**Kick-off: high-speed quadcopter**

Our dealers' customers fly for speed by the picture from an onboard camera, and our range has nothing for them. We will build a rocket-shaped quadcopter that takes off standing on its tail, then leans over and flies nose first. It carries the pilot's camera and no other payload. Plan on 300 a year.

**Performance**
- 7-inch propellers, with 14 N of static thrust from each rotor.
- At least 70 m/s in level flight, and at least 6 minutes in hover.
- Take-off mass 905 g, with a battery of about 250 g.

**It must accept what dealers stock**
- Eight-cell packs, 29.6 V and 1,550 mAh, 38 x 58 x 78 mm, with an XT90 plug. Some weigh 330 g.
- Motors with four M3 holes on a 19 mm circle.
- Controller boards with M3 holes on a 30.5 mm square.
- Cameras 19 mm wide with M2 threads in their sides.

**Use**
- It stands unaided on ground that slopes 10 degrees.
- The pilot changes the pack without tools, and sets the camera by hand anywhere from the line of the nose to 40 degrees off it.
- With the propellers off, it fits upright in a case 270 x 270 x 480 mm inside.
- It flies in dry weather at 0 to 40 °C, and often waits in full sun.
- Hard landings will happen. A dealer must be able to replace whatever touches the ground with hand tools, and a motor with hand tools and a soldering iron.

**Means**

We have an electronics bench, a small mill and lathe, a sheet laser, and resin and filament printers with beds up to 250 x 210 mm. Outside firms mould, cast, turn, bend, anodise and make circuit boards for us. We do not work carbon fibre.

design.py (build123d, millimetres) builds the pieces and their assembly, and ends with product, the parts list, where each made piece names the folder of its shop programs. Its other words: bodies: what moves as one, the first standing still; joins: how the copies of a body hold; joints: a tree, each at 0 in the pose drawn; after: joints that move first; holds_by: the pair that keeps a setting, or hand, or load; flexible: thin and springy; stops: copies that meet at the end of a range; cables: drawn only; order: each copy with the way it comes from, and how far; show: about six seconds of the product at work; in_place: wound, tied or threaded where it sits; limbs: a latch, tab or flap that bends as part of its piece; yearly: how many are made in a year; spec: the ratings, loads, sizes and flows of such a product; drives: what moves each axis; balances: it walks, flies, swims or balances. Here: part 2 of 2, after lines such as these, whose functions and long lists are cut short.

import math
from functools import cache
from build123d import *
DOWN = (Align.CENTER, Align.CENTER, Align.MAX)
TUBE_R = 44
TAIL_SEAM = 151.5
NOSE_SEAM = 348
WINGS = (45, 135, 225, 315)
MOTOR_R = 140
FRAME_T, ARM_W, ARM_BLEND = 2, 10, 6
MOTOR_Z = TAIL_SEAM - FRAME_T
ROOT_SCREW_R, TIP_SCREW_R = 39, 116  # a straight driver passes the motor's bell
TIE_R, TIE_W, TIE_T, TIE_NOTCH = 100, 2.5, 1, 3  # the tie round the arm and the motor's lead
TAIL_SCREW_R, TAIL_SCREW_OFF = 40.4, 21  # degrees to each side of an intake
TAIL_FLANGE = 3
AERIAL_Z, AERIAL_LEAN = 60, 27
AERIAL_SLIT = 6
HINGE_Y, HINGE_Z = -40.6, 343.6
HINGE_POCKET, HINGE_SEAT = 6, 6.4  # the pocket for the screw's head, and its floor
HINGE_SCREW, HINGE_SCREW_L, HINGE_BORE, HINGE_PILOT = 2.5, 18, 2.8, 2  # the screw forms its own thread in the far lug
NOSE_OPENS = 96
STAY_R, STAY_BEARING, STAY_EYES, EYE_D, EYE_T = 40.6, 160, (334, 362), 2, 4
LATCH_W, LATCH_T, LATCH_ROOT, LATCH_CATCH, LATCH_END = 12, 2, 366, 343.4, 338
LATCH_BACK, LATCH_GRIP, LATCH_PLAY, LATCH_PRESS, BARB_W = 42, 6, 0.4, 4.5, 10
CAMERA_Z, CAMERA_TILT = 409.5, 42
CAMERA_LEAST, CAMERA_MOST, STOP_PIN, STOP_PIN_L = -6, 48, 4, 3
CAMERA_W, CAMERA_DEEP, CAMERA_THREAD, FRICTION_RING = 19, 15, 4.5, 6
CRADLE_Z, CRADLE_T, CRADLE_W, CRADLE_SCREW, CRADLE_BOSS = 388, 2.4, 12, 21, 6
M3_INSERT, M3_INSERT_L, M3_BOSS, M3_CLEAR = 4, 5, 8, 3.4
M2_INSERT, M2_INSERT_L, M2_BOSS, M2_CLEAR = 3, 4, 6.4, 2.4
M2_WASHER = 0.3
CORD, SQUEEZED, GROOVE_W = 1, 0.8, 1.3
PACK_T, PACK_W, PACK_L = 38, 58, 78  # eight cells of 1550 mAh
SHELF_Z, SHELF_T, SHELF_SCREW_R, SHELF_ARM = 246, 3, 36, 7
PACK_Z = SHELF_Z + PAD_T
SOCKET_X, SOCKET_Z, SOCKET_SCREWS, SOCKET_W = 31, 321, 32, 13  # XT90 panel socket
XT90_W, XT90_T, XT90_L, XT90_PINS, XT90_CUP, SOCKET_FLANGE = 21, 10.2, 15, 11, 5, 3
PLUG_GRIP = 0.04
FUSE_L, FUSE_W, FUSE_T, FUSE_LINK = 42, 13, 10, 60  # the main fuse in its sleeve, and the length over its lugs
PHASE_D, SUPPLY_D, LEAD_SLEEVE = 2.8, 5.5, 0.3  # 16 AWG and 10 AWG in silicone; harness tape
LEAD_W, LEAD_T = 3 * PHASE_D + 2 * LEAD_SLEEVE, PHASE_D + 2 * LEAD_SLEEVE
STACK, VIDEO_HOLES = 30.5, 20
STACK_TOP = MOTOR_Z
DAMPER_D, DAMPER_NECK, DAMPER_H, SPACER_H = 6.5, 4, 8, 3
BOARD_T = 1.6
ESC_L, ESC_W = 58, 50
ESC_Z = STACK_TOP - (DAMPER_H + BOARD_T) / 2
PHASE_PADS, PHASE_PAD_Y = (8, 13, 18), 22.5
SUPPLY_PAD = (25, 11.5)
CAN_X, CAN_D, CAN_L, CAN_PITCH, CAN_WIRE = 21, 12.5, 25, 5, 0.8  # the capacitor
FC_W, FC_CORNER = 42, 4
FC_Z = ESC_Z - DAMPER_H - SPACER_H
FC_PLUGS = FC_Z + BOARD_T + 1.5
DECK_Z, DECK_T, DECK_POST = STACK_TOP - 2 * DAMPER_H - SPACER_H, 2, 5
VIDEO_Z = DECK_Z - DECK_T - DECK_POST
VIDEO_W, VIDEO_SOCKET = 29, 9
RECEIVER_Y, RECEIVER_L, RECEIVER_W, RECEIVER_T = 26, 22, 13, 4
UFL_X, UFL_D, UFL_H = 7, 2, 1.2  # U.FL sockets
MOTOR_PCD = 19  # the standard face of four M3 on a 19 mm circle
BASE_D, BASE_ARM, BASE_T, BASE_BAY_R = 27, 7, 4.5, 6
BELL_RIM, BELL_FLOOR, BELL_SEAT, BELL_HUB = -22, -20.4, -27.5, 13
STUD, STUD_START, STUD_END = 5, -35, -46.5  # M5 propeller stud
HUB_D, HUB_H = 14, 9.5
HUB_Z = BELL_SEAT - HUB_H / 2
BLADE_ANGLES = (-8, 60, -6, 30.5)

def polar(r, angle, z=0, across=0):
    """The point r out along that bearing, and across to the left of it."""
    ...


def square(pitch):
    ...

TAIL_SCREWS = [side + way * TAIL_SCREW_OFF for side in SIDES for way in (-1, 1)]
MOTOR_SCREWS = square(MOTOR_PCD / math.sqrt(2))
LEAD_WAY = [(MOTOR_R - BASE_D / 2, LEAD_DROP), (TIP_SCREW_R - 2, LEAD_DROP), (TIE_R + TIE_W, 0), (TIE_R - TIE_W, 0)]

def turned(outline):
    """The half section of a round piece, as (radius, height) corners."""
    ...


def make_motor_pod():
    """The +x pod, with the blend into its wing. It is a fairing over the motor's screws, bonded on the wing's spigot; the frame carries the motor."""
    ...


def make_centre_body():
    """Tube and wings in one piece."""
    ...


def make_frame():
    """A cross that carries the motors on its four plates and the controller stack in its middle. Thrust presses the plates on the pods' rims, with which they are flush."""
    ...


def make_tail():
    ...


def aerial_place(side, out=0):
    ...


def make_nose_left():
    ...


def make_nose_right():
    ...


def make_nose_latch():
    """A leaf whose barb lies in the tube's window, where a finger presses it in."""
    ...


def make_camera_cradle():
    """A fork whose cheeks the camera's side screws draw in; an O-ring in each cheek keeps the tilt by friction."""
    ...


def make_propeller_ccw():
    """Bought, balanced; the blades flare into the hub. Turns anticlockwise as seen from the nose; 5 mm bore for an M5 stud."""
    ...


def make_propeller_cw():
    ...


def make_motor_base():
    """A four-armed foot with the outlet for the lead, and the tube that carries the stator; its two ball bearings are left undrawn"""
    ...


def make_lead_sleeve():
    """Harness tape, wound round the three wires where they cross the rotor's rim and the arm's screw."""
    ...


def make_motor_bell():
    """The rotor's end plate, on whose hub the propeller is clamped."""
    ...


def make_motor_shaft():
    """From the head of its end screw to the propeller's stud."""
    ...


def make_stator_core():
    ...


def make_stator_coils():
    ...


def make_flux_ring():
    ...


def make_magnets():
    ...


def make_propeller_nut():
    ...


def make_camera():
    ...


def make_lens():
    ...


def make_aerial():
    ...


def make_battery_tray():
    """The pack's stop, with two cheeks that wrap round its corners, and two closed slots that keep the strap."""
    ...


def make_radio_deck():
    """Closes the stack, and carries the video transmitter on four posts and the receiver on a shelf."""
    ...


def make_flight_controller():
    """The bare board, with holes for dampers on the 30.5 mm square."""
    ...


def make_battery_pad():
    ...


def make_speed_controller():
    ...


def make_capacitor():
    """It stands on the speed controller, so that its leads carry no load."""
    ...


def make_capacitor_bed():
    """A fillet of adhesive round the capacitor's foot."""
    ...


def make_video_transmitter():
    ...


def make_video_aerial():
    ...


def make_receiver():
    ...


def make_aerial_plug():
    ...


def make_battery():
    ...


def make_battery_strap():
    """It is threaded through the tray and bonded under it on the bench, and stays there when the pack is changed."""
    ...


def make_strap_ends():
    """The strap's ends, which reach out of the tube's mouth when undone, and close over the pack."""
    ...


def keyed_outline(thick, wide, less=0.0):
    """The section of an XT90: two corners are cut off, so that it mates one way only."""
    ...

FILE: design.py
def make_battery_socket():
    with BuildPart() as socket:
        with BuildSketch():
            SlotCenterToCenter(SOCKET_SCREWS, SOCKET_W, rotation=90)
            with Locations((0, SOCKET_SCREWS / 2), (0, -SOCKET_SCREWS / 2)):
                Circle(M3_CLEAR / 2, mode=Mode.SUBTRACT)
        extrude(amount=SOCKET_FLANGE)
        extrude(keyed_outline(XT90_T, XT90_W), amount=-XT90_L)
        extrude(Pos(0, 0, SOCKET_FLANGE) * keyed_outline(XT90_T, XT90_W, 2), amount=-10.5, mode=Mode.SUBTRACT)
        with Locations((0, 0, -XT90_L)), GridLocations(0, XT90_PINS, 1, 2):
            Cylinder(3.4, XT90_CUP, align=DOWN)  # solder cups, in heat-shrink
    return socket.part


def make_main_fuse():
    """A bolt-down fuse between two lugs, in heat-shrink. It hangs from the socket's positive cup."""
    with BuildPart() as fuse:
        with Locations((0, 0, -FUSE_LINK / 2)):
            Box(FUSE_T, FUSE_W, FUSE_L)
        fillet(fuse.edges(), 2)
        Cylinder(SUPPLY_D / 2, FUSE_LINK, align=DOWN)
    return fuse.part


def make_battery_plug():
    with BuildPart() as plug:
        extrude(keyed_outline(XT90_T, XT90_W), amount=XT90_L)
        extrude(keyed_outline(XT90_T, XT90_W, 2 - PLUG_GRIP), amount=-10)
    return plug.part


def make_lead_tie():
    """A cable tie, drawn tight round the arm's waist and the motor's lead."""
    high = FRAME_T + LEAD_T
    with BuildPart() as tie:
        with BuildSketch(Plane.YZ):
            with Locations((0, FRAME_T - high / 2)):
                RectangleRounded(LEAD_W + 2 * TIE_T, high + 2 * TIE_T, 2)
                Rectangle(LEAD_W, high, mode=Mode.SUBTRACT)
        extrude(amount=TIE_W / 2, both=True)
        with Locations((0, 0, -LEAD_T)):
            Box(4.5, 4.5, 3.5, align=DOWN)
    return tie.part


def make_damper():
    with BuildPart() as damper:
        flange = (DAMPER_H - BOARD_T) / 2
        revolve(turned([(1.5, -flange), (DAMPER_D / 2, -flange), (DAMPER_D / 2, 0), (DAMPER_NECK / 2, 0), (DAMPER_NECK / 2, BOARD_T), (DAMPER_D / 2, BOARD_T), (DAMPER_D / 2, BOARD_T + flange), (1.5, BOARD_T + flange)]), Axis.Z)
    return damper.part


def sleeve(bore, outside, length):
    """A washer or spacer that stands on z = 0, or an insert that hangs from it."""
    with BuildPart() as ring:
        with BuildSketch():
            Circle(outside / 2)
            Circle(bore / 2, mode=Mode.SUBTRACT)
        extrude(amount=length)
    return ring.part


def cap_screw(d, length):
    """ISO 4762."""
    head, key = {2: (3.8, 1.5), 3: (5.5, 2.5)}[d]
    with BuildPart() as screw:
        revolve(turned([(0, -length), (0.38 * d, -length), (d / 2, 0.12 * d - length), (d / 2, 0), (head / 2, 0), (head / 2, 0.9 * d), (head / 2 - 0.08 * d, d), (0, d)]), Axis.Z)
        with BuildSketch(Plane.XY.offset(d)):
            RegularPolygon(key / 2, 6, major_radius=False)
        extrude(amount=-0.55 * d, mode=Mode.SUBTRACT)
    return screw.part


def make_hinge_screw():
    """A pan head screw for plastics, with a cross recess."""
    r, head, high = HINGE_SCREW / 2, 0.95 * HINGE_SCREW, 0.83 * HINGE_SCREW
    with BuildPart() as screw:
        revolve(turned([(0, -HINGE_SCREW_L), (0.2 * r, -HINGE_SCREW_L), (r, 2 - HINGE_SCREW_L), (r, 0), (head, 0), (head, 0.58 * high), (0.65 * head, high), (0, high)]), Axis.Z)
        with Locations((0, 0, high)), PolarLocations(0, 2, 0, 180):
            Box(HINGE_SCREW, 0.5, 1.2, align=DOWN, mode=Mode.SUBTRACT)
    return screw.part


def make_stack_nut():
    """ISO 10511, M3."""
    with BuildPart() as nut:
        with BuildSketch():
            RegularPolygon(2.75, 6, major_radius=False)
        extrude(amount=2.4)
        revolve(turned([(0, 2.4), (2.6, 2.4), (2.2, 4), (0, 4)]), Axis.Z)
        Cylinder(1.5, 10, mode=Mode.SUBTRACT)
    return nut.part


def o_ring(bore):
    """At its free size, so that it is drawn into what squeezes it."""
    with BuildPart() as ring:
        Torus((bore + CORD) / 2, CORD / 2)
    return ring.part


def button_screw(length):
    """ISO 7380, M3."""
    with BuildPart() as screw:
        revolve(turned([(0, -length), (1.15, -length), (1.5, 0.36 - length), (1.5, 0), (2.85, 0), (2.85, 0.25), (2.6, 0.66), (1.95, 1.25), (1.2, 1.65), (0, 1.65)]), Axis.Z)
        with BuildSketch(Plane.XY.offset(1.65)):
            RegularPolygon(1, 6, major_radius=False)
        extrude(amount=-1.1, mode=Mode.SUBTRACT)
    return screw.part


# Places
HEADING = Rot(0, 0, -90)
FLIP = Rot(180, 0, 0)
MOTORS = [Rot(0, 0, a) * Pos(MOTOR_R, 0, MOTOR_Z) for a in WINGS]
ROTORS = [Pos(polar(MOTOR_R, a, MOTOR_Z)) * Rot(0, 0, b) for a, b in zip(WINGS, BLADE_ANGLES)]
CAMERA = Pos(0, 0, CAMERA_Z) * Rot(CAMERA_TILT, 0, 0)
HINGE = Pos(0, HINGE_Y, HINGE_Z)
TAIL_SEATS = [Pos(polar(TAIL_SCREW_R, a, TAIL_SEAM)) * FLIP for a in TAIL_SCREWS]
ARM_SEATS = [Pos(polar(r, a, TAIL_SEAM)) * FLIP for r in (ROOT_SCREW_R, TIP_SCREW_R) for a in WINGS]
SHELF_SEATS = [Pos(polar(SHELF_SCREW_R, a, SHELF_Z - SHELF_T)) for a in WINGS]
STACK_SEATS = [Pos(x, y, STACK_TOP) * FLIP for x, y in square(STACK)]
SOCKET_SEATS = [Pos(SOCKET_X, side * SOCKET_SCREWS / 2, SOCKET_Z) for side in (1, -1)]
VIDEO_SEATS = [Pos(x, y, VIDEO_Z) * FLIP for x, y in square(VIDEO_HOLES)]
CRADLE_SEATS = [Pos(side * CRADLE_SCREW, 0, CRADLE_Z + CRADLE_T) * FLIP for side in (1, -1)]
PIVOT_SEATS = [Pos(side * (CAMERA_W / 2 + CRADLE_T), 0, CAMERA_Z) * Rot(0, side * 90, 0) for side in (1, -1)]
AERIALS = [aerial_place(side, out) for side, out in ((0, -11), (180, -3))]

if __name__ == "__main__":
    pod, base, bell, shaft = make_motor_pod(), make_motor_base(), make_motor_bell(), make_motor_shaft()
    core, coils, ring, magnets = make_stator_core(), make_stator_coils(), make_flux_ring(), make_magnets()
    ccw, cw, nut, aerial, damper = make_propeller_ccw(), make_propeller_cw(), make_propeller_nut(), make_aerial(), make_damper()
    lead_sleeve, tie, aerial_plug = make_lead_sleeve(), make_lead_tie(), make_aerial_plug()
    m3_insert, m2_insert = sleeve(3, M3_INSERT, -M3_INSERT_L), sleeve(2, M2_INSERT, -M2_INSERT_L)
    short_button, long_button, pivot_washer = button_screw(6), button_screw(8), sleeve(2.2, 5, M2_WASHER)
    spacer, friction_ring = sleeve(3.2, 6, SPACER_H), o_ring(FRICTION_RING)
    m3x8, m3x30, m2x6, stack_nut = cap_screw(3, 8), cap_screw(3, 30), cap_screw(2, 6), make_stack_nut()
    assembly = Compound(children=[
        Location() * make_centre_body(),  # Centre body-1
        Location() * make_tail(),  # Tail-1
        Location() * make_nose_left(),  # Nose left-1
        Location() * make_nose_right(),  # Nose right-1
        Location() * make_nose_latch(),  # Nose latch-1
        *[Rot(0, 0, a) * pod for a in WINGS],  # Motor pod
        Pos(0, 0, MOTOR_Z) * Rot(0, 0, WINGS[0]) * make_frame(),  # Frame-1
        Pos(0, 0, CRADLE_Z) * make_camera_cradle(),  # Camera cradle-1
        CAMERA * make_camera(),  # Camera-1
        CAMERA * make_lens(),  # Lens-1
        *[at * base for at in MOTORS],  # Motor base
        *[at * core for at in MOTORS],  # Stator core
        *[at * coils for at in MOTORS],  # Stator coils
        *[at * lead_sleeve for at in MOTORS],  # Lead sleeve
        *[at * Pos(TIE_R - MOTOR_R, 0) * tie for at in MOTORS],  # Lead tie
        *[at * bell for at in ROTORS],  # Motor bell
        *[at * shaft for at in ROTORS],  # Motor shaft
        *[at * ring for at in ROTORS],  # Flux ring
        *[at * magnets for at in ROTORS],  # Magnets
        *[at * Pos(0, 0, HUB_Z) * ccw for at in ROTORS[::2]],  # Propeller CCW
        *[at * Pos(0, 0, HUB_Z) * cw for at in ROTORS[1::2]],  # Propeller CW
        *[at * Pos(0, 0, BELL_SEAT - HUB_H) * FLIP * nut for at in ROTORS],  # Propeller nut
        *[at * Pos(x, y, FRAME_T) * short_button for at in MOTORS for x, y in MOTOR_SCREWS],  # Motor screw
        Pos(0, 0, ESC_Z) * make_speed_controller(),  # Speed controller-1
        Pos(CAN_X, 0, ESC_Z + BOARD_T) * make_capacitor(),  # Capacitor-1
        Pos(CAN_X, 0, ESC_Z + BOARD_T) * make_capacitor_bed(),  # Capacitor bed-1
        Pos(0, 0, FC_Z) * Rot(0, 0, 90) * make_flight_controller(),  # Flight controller-1
        *[Pos(x, y, z) * damper for z in (ESC_Z, FC_Z) for x, y in square(STACK)],  # Damper
        *[Pos(x, y, DECK_Z + DAMPER_H) * spacer for x, y in square(STACK)],  # Stack spacer
        Pos(0, 0, DECK_Z) * make_radio_deck(),  # Radio deck-1
        Pos(0, 0, VIDEO_Z) * make_video_transmitter(),  # Video transmitter-1
        Pos(0, 0, VIDEO_Z - VIDEO_SOCKET) * make_video_aerial(),  # Video aerial-1
        Pos(0, RECEIVER_Y, DECK_Z - DECK_T) * make_receiver(),  # Receiver-1
        *[Pos(side * UFL_X, RECEIVER_Y, DECK_Z - DECK_T - RECEIVER_T) * aerial_plug for side in (-1, 1)],  # Aerial plug
        *[at * aerial for at in AERIALS],  # Control aerial
        Pos(0, 0, SHELF_Z) * make_battery_tray(),  # Battery tray-1
        Pos(0, 0, SHELF_Z) * make_battery_pad(),  # Battery pad-1
        Pos(0, 0, PACK_Z) * make_battery(),  # Battery-1
        Pos(0, 0, SHELF_Z - SHELF_T) * make_battery_strap(),  # Battery strap-1
        Pos(0, 0, SHELF_Z - SHELF_T) * make_strap_ends(),  # Strap ends-1
        Pos(SOCKET_X, 0, SOCKET_Z) * make_battery_socket(),  # Battery socket-1
        Pos(SOCKET_X, XT90_PINS / 2, SOCKET_Z - XT90_L - XT90_CUP) * make_main_fuse(),  # Main fuse-1
        Pos(SOCKET_X, 0, SOCKET_Z + SOCKET_FLANGE) * make_battery_plug(),  # Battery plug-1
        *[at * m3_insert for at in TAIL_SEATS + ARM_SEATS + SHELF_SEATS + SOCKET_SEATS],  # Insert M3
        *[at * m2_insert for at in VIDEO_SEATS + CRADLE_SEATS],  # Insert M2
        *[at * Pos(0, 0, TAIL_FLANGE) * m3x8 for at in TAIL_SEATS],  # Tail screw
        *[at * Pos(0, 0, FRAME_T) * short_button for at in ARM_SEATS],  # Arm screw
        *[at * Pos(0, 0, SHELF_T) * long_button for at in SHELF_SEATS],  # Shelf screw
        *[at * Pos(0, 0, SOCKET_FLANGE) * long_button for at in SOCKET_SEATS],  # Socket screw
        *[at * Pos(0, 0, STACK_TOP - DECK_Z + DECK_T) * m3x30 for at in STACK_SEATS],  # Stack screw
        *[Pos(x, y, TAIL_SEAM) * stack_nut for x, y in square(STACK)],  # Stack nut
        *[at * Pos(0, 0, BOARD_T) * m2x6 for at in VIDEO_SEATS],  # Video screw
        *[at * Pos(0, 0, CRADLE_T) * m2x6 for at in CRADLE_SEATS],  # Cradle screw
        *[at * Pos(0, 0, SQUEEZED / 2 - CRADLE_T) * friction_ring for at in PIVOT_SEATS],  # Friction ring
        *[at * pivot_washer for at in PIVOT_SEATS],  # Pivot washer
        *[at * Pos(0, 0, M2_WASHER) * m2x6 for at in PIVOT_SEATS],  # Camera screw
        HINGE * Pos(-HINGE_SEAT, 0, 0) * Rot(0, -90, 0) * make_hinge_screw(),  # Hinge screw-1
    ])
    assembly.location = HEADING


def world(point):
    """A point or direction of the airframe, whose hinge faces -y, as the aircraft stands."""
    return [round(v, 4) for v in (HEADING * Pos(*point)).position]


def copies(name, *numbers):
    return [f"{name}-{n}" for n in numbers]


def thread(male, d, pitch, start, end):
    return {"male": male, "d": d, "pitch": pitch, "from": list(start), "to": list(end)}


def put(names, way=None, travel=30):
    return {"put": names, "from": world(way), "travel": travel} if way else {"put": names}


ABOVE, BELOW = [0, 0, 1], [0, 0, -1]
FOUR = (1, 2, 3, 4)
PROPELLERS = ["Propeller CCW-1", "Propeller CW-1", "Propeller CCW-2", "Propeller CW-2"]
SHELL = {"material": "ASA", "finish": "#26282b plastic"}
MOTOR = "brushless outrunner motor 3208, 900 KV, 33.6 V 35 A, shaft 5, balanced to G2.5, with silicone leads"
MOTOR_PARTS = ("Motor base", "Stator core", "Stator coils", "Motor bell", "Flux ring", "Magnets", "Motor shaft")
PROPELLER = {"material": "PA6-GF30", "finish": "#c9c9cd plastic", "grams": 6}
STRAP = {"bought": "hook-and-loop battery strap 20 x 400", "material": "fabric", "finish": "red fabric"}
FPV_CAMERA = "FPV camera 720p, 19 mm, 3.3 V 0.5 W, with M12 lens"

# Motor: 900 rpm a volt is 0.0106 N m an ampere; 20 A rated. The speed controller allows 35 A for 10 s, and 24,000 rpm at most.
# Each rotor gives 2.6 N in hover at 8,700 rpm, 14 N at most, and turns at 24,000 rpm at the top speed of about 85 m/s.
TORQUE_CONSTANT, RATED_A, PEAK_A, LOADED_RPM, THRUST = 0.0106, 20, 35, 24000, 14


def put_along(names, *moves):
    """The moves lead from their place outward."""
    return {"put": names, "path": [world(move) for move in moves]}


def motor_steps(n):
    return [
        {"group": f"motor {n}", "steps": [put([f"{name}-{n}" for name in MOTOR_PARTS])]},
        put([f"@motor {n}"], BELOW),
        put(copies("Motor screw", *range(4 * n - 3, 4 * n + 1)), ABOVE, 10)]


def phase_wire(a, k):
    """From the motor's base, through its sleeve and the fairing, to a pad of the speed controller. The three enter the tail one above the other."""
    x, y, _ = polar(1, a)
    pad = [math.copysign(PHASE_PADS[k], x), math.copysign(PHASE_PAD_Y, y), ESC_Z - 0.6 - PHASE_D / 2]
    hand = math.copysign(1, x * y)
    side, inward, to_pad = hand * (1 - k), polar(-1, a), polar(-1, a - 13 * hand)
    in_sleeve = [(polar(r, a, MOTOR_Z - LEAD_T / 2 - drop, PHASE_D * side), inward) for r, drop in LEAD_WAY]
    in_root = (polar(TUBE_R + 7, a, pad[2] + 3 * (k - 1)), inward)
    return lead(PHASE_D, "black rubber", *in_sleeve, in_root, (polar(ROOT_SCREW_R - 4, a, pad[2] + 3 * (k - 2), 4 * hand + 2.5 * side), to_pad), (pad, to_pad))


def lead(d, finish, *way):
    return {"d": d, "finish": finish, "through": [[w[0] if len(w) == 3 else "frame", world(w[-2]), world(w[-1])] for w in way]}


def ribbon(cores, *way, across=None, doubled=False):
    """Cores side by side at the 1 mm pitch of a JST SH plug: supply, return, then signals; if doubled, the last two are return and supply again."""
    finishes = ["red plastic", "black plastic", *["yellow plastic", "white plastic"] * 3]
    if doubled:
        finishes[cores - 2:] = finishes[1], finishes[0]
    sideways = lambda heading: Vector(across or Vector(0, 0, 1).cross(Vector(heading))).normalized()
    return [lead(0.9, finishes[k], *((list(Vector(point) + (k - (cores - 1) / 2) * sideways(heading)), heading) for point, heading in way)) for k in range(cores)]


PLUG_TOP, CUPS = SOCKET_Z + SOCKET_FLANGE + XT90_L, SOCKET_Z - XT90_L - XT90_CUP
AERIAL_LEADS = (RECEIVER_Y - 3, DECK_Z - DECK_T - RECEIVER_T - 1.7)
ESC_PLUG, VIDEO_PLUGS, RECEIVER_MID = ESC_Z - 1.5, VIDEO_Z - BOARD_T - 1.5, DECK_Z - DECK_T - RECEIVER_T / 2
POLES_OF_SUPPLY = ((1, "red rubber"), (-1, "black rubber"))
CAMERA_BACK = [0, math.sin(math.radians(CAMERA_TILT)), -math.cos(math.radians(CAMERA_TILT))]

product = {
    "name": "Rocket-shaped 7-inch FPV quadcopter",
    "yearly": 300,
    "pieces": {
        "Centre body": {"folder": "centre_body", **SHELL},
        "Tail": {"folder": "tail", **SHELL},
        "Nose left": {"folder": "nose_left", **SHELL},
        "Nose right": {"folder": "nose_right", **SHELL},
        "Nose latch": {"folder": "nose_latch", **SHELL},
        "Motor pod": {"folder": "motor_pod", **SHELL},
        "Frame": {"folder": "frame", "material": "aluminium 7075-T6", "finish": "black anodised"},
        "Battery tray": {"folder": "battery_tray", **SHELL},
        "Camera cradle": {"folder": "camera_cradle", **SHELL},
        "Radio deck": {"folder": "radio_deck", **SHELL},
        "Flight controller": {"folder": "flight_controller", "material": "FR4", "finish": "black plastic"},
        "Battery pad": {"folder": "battery_pad", "material": "foam", "finish": "black foam"},
        "Motor base": {"bought": MOTOR, "material": "aluminium, with two ball bearings", "finish": "aluminium", "grams": 9, "threads": [thread(False, 3, 0.5, (x, y, 0), (x, y, -BASE_T)) for x, y in MOTOR_SCREWS]},
        "Stator core": {"bought": MOTOR, "material": "laminated silicon steel, epoxy coated", "finish": "#c5cf9a paint", "grams": 18},
        "Stator coils": {"bought": MOTOR, "material": "enamelled copper", "finish": "copper", "grams": 13},
        "Motor bell": {"bought": MOTOR, "material": "aluminium", "finish": "aluminium", "grams": 7},
        "Flux ring": {"bought": MOTOR, "material": "mild steel", "finish": "#17191b paint", "grams": 10},
        "Magnets": {"bought": MOTOR, "material": "neodymium", "finish": "nickel", "grams": 11},
        "Motor shaft": {"bought": MOTOR, "material": "steel", "finish": "blackened steel", "grams": 6, "threads": [thread(True, STUD, 0.8, (0, 0, STUD_START), (0, 0, STUD_END))]},
        **{f"Propeller {hand}": {"bought": f"two-blade propeller 7 x 9, {hand}, glass-filled nylon, 5 mm bore, balanced, for 27,000 rpm", **PROPELLER} for hand in ("CCW", "CW")},
        "Lead sleeve": {"bought": "black polyester harness tape, wound round a flat bundle", "material": "fabric", "finish": "black fabric", "grams": 0.2},
        "Lead tie": {"bought": "black nylon tie, 2.5 wide, drawn round a flat bundle and cut off", "material": "PA6", "finish": "black plastic", "grams": 0.15, "flexible": True},
        "Propeller nut": {"bought": "flanged propeller lock nut M5 with nylon insert", "material": "aluminium", "finish": "black anodised", "grams": 1, "threads": [thread(False, STUD, 0.8, (0, 0, 0), (0, 0, 8.5))]},
        "Camera": {"bought": FPV_CAMERA, "material": "ABS", "finish": "black plastic", "grams": 7, "threads": [thread(False, 2, 0.4, (side * CAMERA_W / 2, 0, 0), (side * (CAMERA_W / 2 - CAMERA_THREAD), 0, 0)) for side in (1, -1)]},
        "Lens": {"bought": FPV_CAMERA, "material": "glass", "finish": "#d2d2d6 plastic", "grams": 1},
        "Speed controller": {"bought": "four-channel brushless speed controller 33.6 V 80 A, 32 bit, 30.5 mm holes", "material": "FR4", "finish": "black plastic", "grams": 26},
        "Capacitor": {"bought": "electrolytic capacitor 680 uF 50 V, low ESR, 12.5 x 25", "material": "aluminium", "finish": "#1b2a5a plastic", "grams": 5},
        "Capacitor bed": {"bought": "neutral-cure silicone adhesive for electronics", "material": "silicone", "finish": "white rubber", "grams": 0.3},
        "Video transmitter": {"bought": "video transmitter 5.8 GHz 720p, 5 V 5 W, with heat sink, 20 mm holes", "material": "aluminium", "finish": "grey anodised", "grams": 12},
        "Video aerial": {"bought": "5.8 GHz stub aerial with MMCX plug", "material": "ABS", "finish": "red plastic", "grams": 3},
        "Receiver": {"bought": "radio receiver 2.4 GHz, two U.FL aerial sockets, 4.5 to 5 V 0.5 W, in shrink sleeve", "material": "FR4", "finish": "#24508f plastic", "grams": 2},
        "Control aerial": {"bought": "2.4 GHz sleeve aerial on semi-rigid coaxial cable", "material": "copper in PVC", "finish": "#3a4144 plastic", "grams": 1},
        "Aerial plug": {"bought": "U.FL plug, right-angled, crimped on the aerial's lead", "material": "brass", "finish": "gold", "grams": 0.05},
        "Battery": {"bought": "lithium polymer battery pack 8S 29.6 V 1550 mAh 150C, 38 x 58 x 78, with balance lead", "material": "pouch cells in shrink sleeve", "finish": "#3b6fb5 plastic", "grams": 250},
        "Battery plug": {"bought": "XT90 plug, 90 A, 180 A peak", "material": "PA6", "finish": "yellow plastic", "grams": 7},
        "Battery socket": {"bought": "XT90 panel socket, 90 A, 180 A peak", "material": "PA6", "finish": "yellow plastic", "grams": 9},
        "Main fuse": {"bought": "bolt-down MIDI fuse 125 A 58 V, with M5 screws, nuts and lugs, in shrink sleeve", "material": "copper in shrink sleeve", "finish": "black plastic", "grams": 18},
        "Battery strap": {**STRAP, "grams": 3},
        "Strap ends": {**STRAP, "grams": 2},
        "Damper": {"bought": "silicone damper grommet M3, 8 high as fitted, for a 4 mm hole", "material": "silicone", "finish": "#6fb7e0 rubber", "grams": 0.2},
        "Stack spacer": {"bought": "round spacer M3 x 3, bore 3.2, outside 6, nylon", "material": "PA6", "finish": "black plastic", "grams": 0.1},
        "Insert M3": {"bought": f"INSERT M3x{M3_INSERT_L}"},
        "Insert M2": {"bought": f"INSERT M2x{M2_INSERT_L}"},
        "Friction ring": {"bought": f"ORING {FRICTION_RING}x{CORD}"},
        "Pivot washer": {"bought": "ISO7089 M2"},
        "Tail screw": {"bought": "ISO4762 M3x8"},
        **{f"{name} screw": {"bought": "ISO7380 M3x6"} for name in ("Motor", "Arm")},
        **{f"{name} screw": {"bought": "ISO7380 M3x8"} for name in ("Shelf", "Socket")},
        **{f"{name} screw": {"bought": "ISO4762 M2x6"} for name in ("Video", "Cradle", "Camera")},
        "Stack screw": {"bought": "ISO4762 M3x30"},
        "Stack nut": {"bought": "ISO10511 M3"},
        "Hinge screw": {"bought": f"TAPPING {HINGE_SCREW}x{HINGE_SCREW_L}"},
    },
    "bodies": {
        "frame": ["Centre body-1"],
        "nose": ["Nose right-1", "Nose left-1", "Nose latch-1", "Camera cradle-1", *copies("Friction ring", 1, 2), *copies("Insert M2", 5, 6), *copies("Cradle screw", 1, 2)],
        "camera": ["Camera-1", "Lens-1", *copies("Pivot washer", 1, 2), *copies("Camera screw", 1, 2)],
        **{f"rotor {n}": [*(f"{name}-{n}" for name in ("Motor bell", "Motor shaft", "Flux ring", "Magnets", "Propeller nut")), PROPELLERS[n - 1]] for n in FOUR},
    },
    "joins": [
        # The knurled inserts are melted into their holes
        *([insert, "Centre body-1", "press"] for insert in copies("Insert M3", *range(1, 23))),
        *([f"Insert M2-{n}", "Radio deck-1", "press"] for n in FOUR),
        ["Insert M2-5", "Nose right-1", "press"],
        ["Insert M2-6", "Nose left-1", "press"],
        ["Nose left-1", "Nose right-1", "glue"],
        ["Nose latch-1", "Nose right-1", "glue"],
        *([f"Motor pod-{n}", "Centre body-1", "glue"] for n in FOUR),  # ABS solvent cement, which also fills the joint's line
        *([f"Lead tie-{n}", name, "tie"] for n in FOUR for name in ("Frame-1", f"Lead sleeve-{n}")),
        *([f"Control aerial-{n}", "Tail-1", "glue"] for n in (1, 2)),
        # Screws that turn or shake with a motor have a removable thread lock that is safe on plastics
        *([f"Motor screw-{n}", f"Motor base-{(n + 3) // 4}", "glue"] for n in range(1, 17)),
        *([f"Arm screw-{n}", f"Insert M3-{n + 8}", "glue"] for n in range(1, 9)),
        *([f"Camera screw-{n}", "Camera-1", "glue"] for n in (1, 2)),
        ["Lens-1", "Camera-1", "glue"],  # sold as one, with the lens on an M12 thread
        ["Capacitor-1", "Speed controller-1", "solder"],
        ["Main fuse-1", "Battery socket-1", "solder"],
        ["Capacitor bed-1", "Capacitor-1", "glue"],
        ["Capacitor bed-1", "Speed controller-1", "glue"],
        ["Receiver-1", "Radio deck-1", "glue"],  # double-sided foam tape
        ["Video aerial-1", "Video transmitter-1", "press"],  # the MMCX plug snaps in
        ["Battery pad-1", "Battery tray-1", "glue"],
        # The plugs' sprung contacts grip, and a hand pulls them
        ["Battery plug-1", "Battery socket-1", "press"],
        *([f"Aerial plug-{n}", "Receiver-1", "press"] for n in (1, 2)),
        ["Battery strap-1", "Battery tray-1", "glue"],
        ["Strap ends-1", "Battery-1", "tie"],  # drawn tight through its buckle and closed by hook and loop
    ],
    "joints": [
        *({"name": f"rotor {n}", "type": "hinge", "on": "frame", "moves": f"rotor {n}", "at": world(polar(MOTOR_R, a, MOTOR_Z)), "axis": [0, 0, 1]} for n, a in zip(FOUR, WINGS)),
        {"name": "nose", "type": "hinge", "on": "frame", "moves": "nose", "at": world(HINGE.position), "axis": world([1, 0, 0]), "range": [0, NOSE_OPENS], "after": {"latch": LATCH_PRESS}, "holds_by": "hand"},
        {"name": "camera tilt", "type": "hinge", "on": "nose", "moves": "camera", "at": [0, 0, CAMERA_Z], "axis": world([1, 0, 0]), "range": [CAMERA_LEAST - CAMERA_TILT, CAMERA_MOST - CAMERA_TILT], "holds_by": ["Friction ring-1", "Camera-1"]},
    ],
    "limbs": [{"name": "latch", "of": "Nose latch-1", "box": [[-LATCH_W / 2 - 0.5, LATCH_BACK - LATCH_T - 0.5, LATCH_END - 1], [LATCH_W / 2 + 0.5, TUBE_R + 1, LATCH_ROOT]], "at": world([0, LATCH_BACK - LATCH_T / 2, LATCH_ROOT]), "axis": world([-1, 0, 0]), "range": [0, LATCH_PRESS]}],
    # The stay cord comes taut just before the tongue meets the floor of its slot, and shares the load with it
    "stops": [{"joint": "nose", "at": 0, "between": ["Nose left-1", "Centre body-1"]}, {"joint": "nose", "at": NOSE_OPENS, "between": ["Nose right-1", "Centre body-1"]},
              *({"joint": "camera tilt", "at": end - CAMERA_TILT, "between": ["Camera-1", "Camera cradle-1"]} for end in (CAMERA_LEAST, CAMERA_MOST))],
    "drives": [{"joint": f"rotor {n}", "by": [f"Stator core-{n}", f"Magnets-{n}"], "rated": round(TORQUE_CONSTANT * RATED_A, 2), "peak": round(TORQUE_CONSTANT * PEAK_A, 2), "speed": LOADED_RPM * 6, "brake": False} for n in FOUR],
    "balances": True,

    # Rails. Battery, 29.6 V (33.6 full), 10 A in hover, 80 A rated and 140 A for 10 s: XT90 and 10 AWG leads to the speed controller and its capacitor.
    # Motors 1 to 4, 20 A rated and 35 A peak each: three 16 AWG phase wires, soldered to one 80 A channel of the speed controller, which also senses the rotor and brakes it.
    # A 125 A fuse under the XT90 socket's positive pin blows on a short behind it.
    # As is usual in such aircraft, the pack has no protection board: the flight controller watches its voltage and current.
    # It is charged outside, by a balance lead that is not drawn; nor are the ribbons' plugs
    # Flight controller: battery voltage, 0.3 A behind its own 1 A fuse, with four throttle lines, current and telemetry, by the eight-way ribbon.
    # 5 V, 2 A, from the flight controller's converter, and from nothing else: video transmitter (1.1 A with the camera, six-way ribbon with two 1 A contacts for each pole, whose plug doesn't fit the receiver's socket).
    # 4.5 V, 0.3 A, through one diode from that converter or through another from USB: receiver (0.1 A, four-way ribbon) and the 3.3 V regulator.
    # 3.3 V, 0.2 A, from its regulator: processor and gyroscope. The camera takes its supply from the video transmitter by its own cable.
    # Stop: the pilot's arming switch, or loss of signal, sets all four throttle lines to stop; pulling the XT90 plug cuts every rail.
    "cables": [
        *(phase_wire(a, k) for a in WINGS for k in range(3)),
        *(lead(SUPPLY_D, finish, ([-15, s * 15, PACK_Z + PACK_L], ABOVE), ([8, s * 9, PLUG_TOP + 19], [1, -s * 0.2, 0]), ([SOCKET_X, s * XT90_PINS / 2, PLUG_TOP], BELOW)) for s, finish in POLES_OF_SUPPLY),
        # The socket's leads are soldered on the bench, and bow by enough to lift it over its bosses
        *(lead(SUPPLY_D, finish, *(([SOCKET_X, s * XT90_PINS / 2, z], BELOW) for z in tops), ([2, s * 14, 200], BELOW), ([SUPPLY_PAD[0], s * SUPPLY_PAD[1], ESC_Z + 9], BELOW),
               ([SUPPLY_PAD[0], s * SUPPLY_PAD[1], ESC_Z + BOARD_T + 0.8], BELOW)) for (s, finish), tops in zip(POLES_OF_SUPPLY, ((CUPS - FUSE_LINK,), (CUPS, SHELF_Z)))),  # the red one starts at the fuse
        *ribbon(8, ([0, -ESC_W / 2, ESC_PLUG], [0, -1, 0]), ([0, -ESC_W / 2 - 3.2, (ESC_PLUG + FC_PLUGS) / 2], BELOW), ([0, -ESC_W / 2, FC_PLUGS], [0, 1, 0]), ([0, -FC_W / 2, FC_PLUGS], [0, 1, 0]), across=[1, 0, 0]),
        *ribbon(4, ([-FC_W / 2, 0, FC_PLUGS], [-1, 0, 0]), ([-29, 11, DECK_Z + 1], [0, 0.95, -0.3]), ([-RECEIVER_L / 2, RECEIVER_Y, RECEIVER_MID], [1, 0, 0])),
        *ribbon(6, ([FC_W / 2, 0, FC_PLUGS], [1, 0, 0]), ([29, -10, DECK_Z], [0, -0.9, -0.4]), ([12, -26, VIDEO_PLUGS + 1], [-1, 0, 0]), ([3, -VIDEO_W / 2, VIDEO_PLUGS], [0, 1, 0]), doubled=True),
        # The aerials' leads have 50 mm to spare, so that the tail can be drawn back to unplug them
        lead(1.2, "grey plastic", ([-UFL_X, *AERIAL_LEADS], [0, -1, 0]), ([-25, 10, 102], [-0.4, -0.9, -0.3]), ([-16, -21, 90], [0.8, -0.4, -0.4]), ([4, -15, 70], [0.4, 0.4, -0.8]), (list(AERIALS[0].position), polar(1, AERIAL_LEAN))),
        lead(1.2, "grey plastic", ([UFL_X, *AERIAL_LEADS], [0, -1, 0]), ([27, 10, 102], [0.3, -0.8, -0.5]), ([18, -5, 89], [-0.9, 0, -0.4]), ([7, 13, 78], [-0.6, 0.7, -0.4]), ([-12, 11, 65], [-0.8, -0.4, -0.4]), (list(AERIALS[1].position), polar(-1, AERIAL_LEAN))),
        lead(2, "black rubber", ([-4, -VIDEO_W / 2, VIDEO_PLUGS], [0, -1, 0]), ([-8, -30, DECK_Z + 4], ABOVE), ([-8, -29, 170], ABOVE), ([-30, -8, 230], ABOVE), ([-30, -8, 300], ABOVE), ([-25, -22, 338], ABOVE),
             ("nose", [-10, -25, 362], [0.5, 0.2, 0.8]), ("nose", [0, 0, 374], [0, 1, 0.3]), ("nose", [0, 12, CRADLE_Z + 2], ABOVE), ("camera", [0, CAMERA_BACK[1] * CAMERA_DEEP / 2, CAMERA_Z + CAMERA_BACK[2] * CAMERA_DEEP / 2], [-v for v in CAMERA_BACK])),
        # The nose's stay, a polyester cord, hangs in a loop beside the battery
        lead(1.5, "black fabric", (polar(STAY_R, STAY_BEARING, STAY_EYES[0], -EYE_T / 2 - 1), BELOW), (polar(STAY_R - 4, STAY_BEARING - 15, STAY_EYES[0] - 29), polar(1, STAY_BEARING - 115)),
             (polar(STAY_R - 4, STAY_BEARING - 24, STAY_EYES[0]), ABOVE), ("nose", polar(STAY_R, STAY_BEARING, STAY_EYES[1], -EYE_T / 2 - 1), polar(1, STAY_BEARING + 70, 1))),
    ],
    "order": [
        put(["Centre body-1"]),
        *(put([f"Motor pod-{n}"], polar(1, a), 20) for n, a in zip(FOUR, WINGS)),
        put(copies("Insert M3", *range(1, 17)), BELOW, 20),
        put(copies("Insert M3", *range(17, 23)), ABOVE, 115),
        # All soldering is done on the bench: the speed controller gets its capacitor and the XT90's leads, and on the frame the motors' wires
        {"group": "drive board", "steps": [put(["Speed controller-1"]), put(["Capacitor-1"], ABOVE), {"put": ["Capacitor bed-1"], "in_place": "poured"}, put(copies("Damper", *FOUR), ABOVE, 10)]},
        {"group": "control board", "steps": [put(["Flight controller-1"]), put(copies("Damper", 5, 6, 7, 8), ABOVE, 10)]},
        {"group": "deck", "steps": [put(["Radio deck-1"]), put(copies("Insert M2", *FOUR), BELOW, 10), put(["Receiver-1"], BELOW, 10)]},
        {"group": "chassis", "steps": [
            put(["Frame-1"]),
            *(step for n in FOUR for step in motor_steps(n)),
            put(["@drive board"], BELOW, 40),
            put(copies("Stack spacer", *FOUR), BELOW),
            put(["@control board"], BELOW),
            put(["@deck"], BELOW),
            put(copies("Stack screw", *FOUR), BELOW, 40),
            put(copies("Stack nut", *FOUR), ABOVE, 10),
            put(["Video transmitter-1"], BELOW),
            put(copies("Video screw", *FOUR), BELOW),
            put(["Video aerial-1"], BELOW)]},
        # The XT90 goes up the empty tube ahead of the chassis, and comes out the same way for service
        {"group": "supply", "steps": [put(["Battery socket-1"]), put(["Main fuse-1"], BELOW, 20)]},
        put_along(["@supply"], (0, 0, 1), (-SOCKET_X, 0, 0), (0, 0, TAIL_SEAM - NOSE_SEAM)),
        # The leads are held aside for the arms' screws, then taped; their ties are threaded loosely on the bench, and drawn tight last
        put(["@chassis"], BELOW, 40),
        put(copies("Arm screw", *range(1, 9)), BELOW, 50),
        {"put": copies("Lead sleeve", *FOUR), "in_place": "wound"},
        {"put": copies("Lead tie", *FOUR), "in_place": "tied"},
        put(copies("Socket screw", 1, 2), ABOVE, 35),
        {"group": "shelf", "steps": [put(["Battery tray-1"]), put(["Battery pad-1"], ABOVE, 45), {"put": ["Battery strap-1"], "in_place": "threaded"}]},
        put(["@shelf"], ABOVE, 115),
        put(copies("Shelf screw", *FOUR), ABOVE, 115),
        {"group": "tail", "steps": [put(["Tail-1"]), *(put_along([f"Control aerial-{n}"], (0, 0, -AERIAL_SLIT), polar(way * 30, AERIAL_LEAN)) for n, way in ((1, 1), (2, -1)))]},
        put(copies("Aerial plug", 1, 2), BELOW, 10),
        put(["@tail"], BELOW, 100),
        put(copies("Tail screw", *range(1, 9)), BELOW, 80),
        put(PROPELLERS, BELOW),
        put(copies("Propeller nut", *FOUR), BELOW, 15),
        # The pack goes in last, through the open nose, and is plugged in only to fly
        put(["Battery-1"], ABOVE, 105),
        {"put": ["Strap ends-1"], "in_place": "tied"},
        put(["Battery plug-1"], ABOVE, 35),
        {"group": "camera", "steps": [put(["Camera cradle-1"]), put(["Friction ring-1"], [-1, 0, 0], 6), put(["Friction ring-2"], [1, 0, 0], 6), put(["Camera-1", "Lens-1"], ABOVE),
                                      *(put([f"{name}-{n}"], [side, 0, 0], 10) for n, side in ((1, 1), (2, -1)) for name in ("Pivot washer", "Camera screw"))]},
        {"group": "nose", "steps": [put(["Nose right-1"]), put(["Nose left-1"], [-1, 0, 0]), put(["Nose latch-1"], BELOW), put(copies("Insert M2", 5, 6), BELOW, 60), put(["@camera"], BELOW, 100), put(copies("Cradle screw", 1, 2), BELOW, 60)]},
        put(["@nose"], ABOVE),
        put(["Hinge screw-1"], [-1, 0, 0], 40),
    ],
    "show": [
        {"move": {"latch": LATCH_PRESS}, "seconds": 0.3},
        {"move": {"nose": 90}, "seconds": 0.8},
        {"move": {"nose": 0}, "seconds": 0.8},
        {"move": {"latch": 0, "camera tilt": -CAMERA_TILT}, "seconds": 0.7},
        {"move": {f"rotor {n}": 360 if n % 2 else -360 for n in FOUR}, "seconds": 1},
        {"move": {"camera tilt": 0, **{f"rotor {n}": 2880 if n % 2 else -2880 for n in FOUR}}, "seconds": 2.8, "steady": True},
    ],
    "spec": {"grams": 650 + 255, "volts": 29.6, "loads": [{"on": "Motor shaft-1", "newtons": THRUST, "way": ABOVE}],
             "mates": [["Motor base-1", f"PCD {MOTOR_PCD}"], ["Flight controller-1", f"holes {STACK}"]]},
}
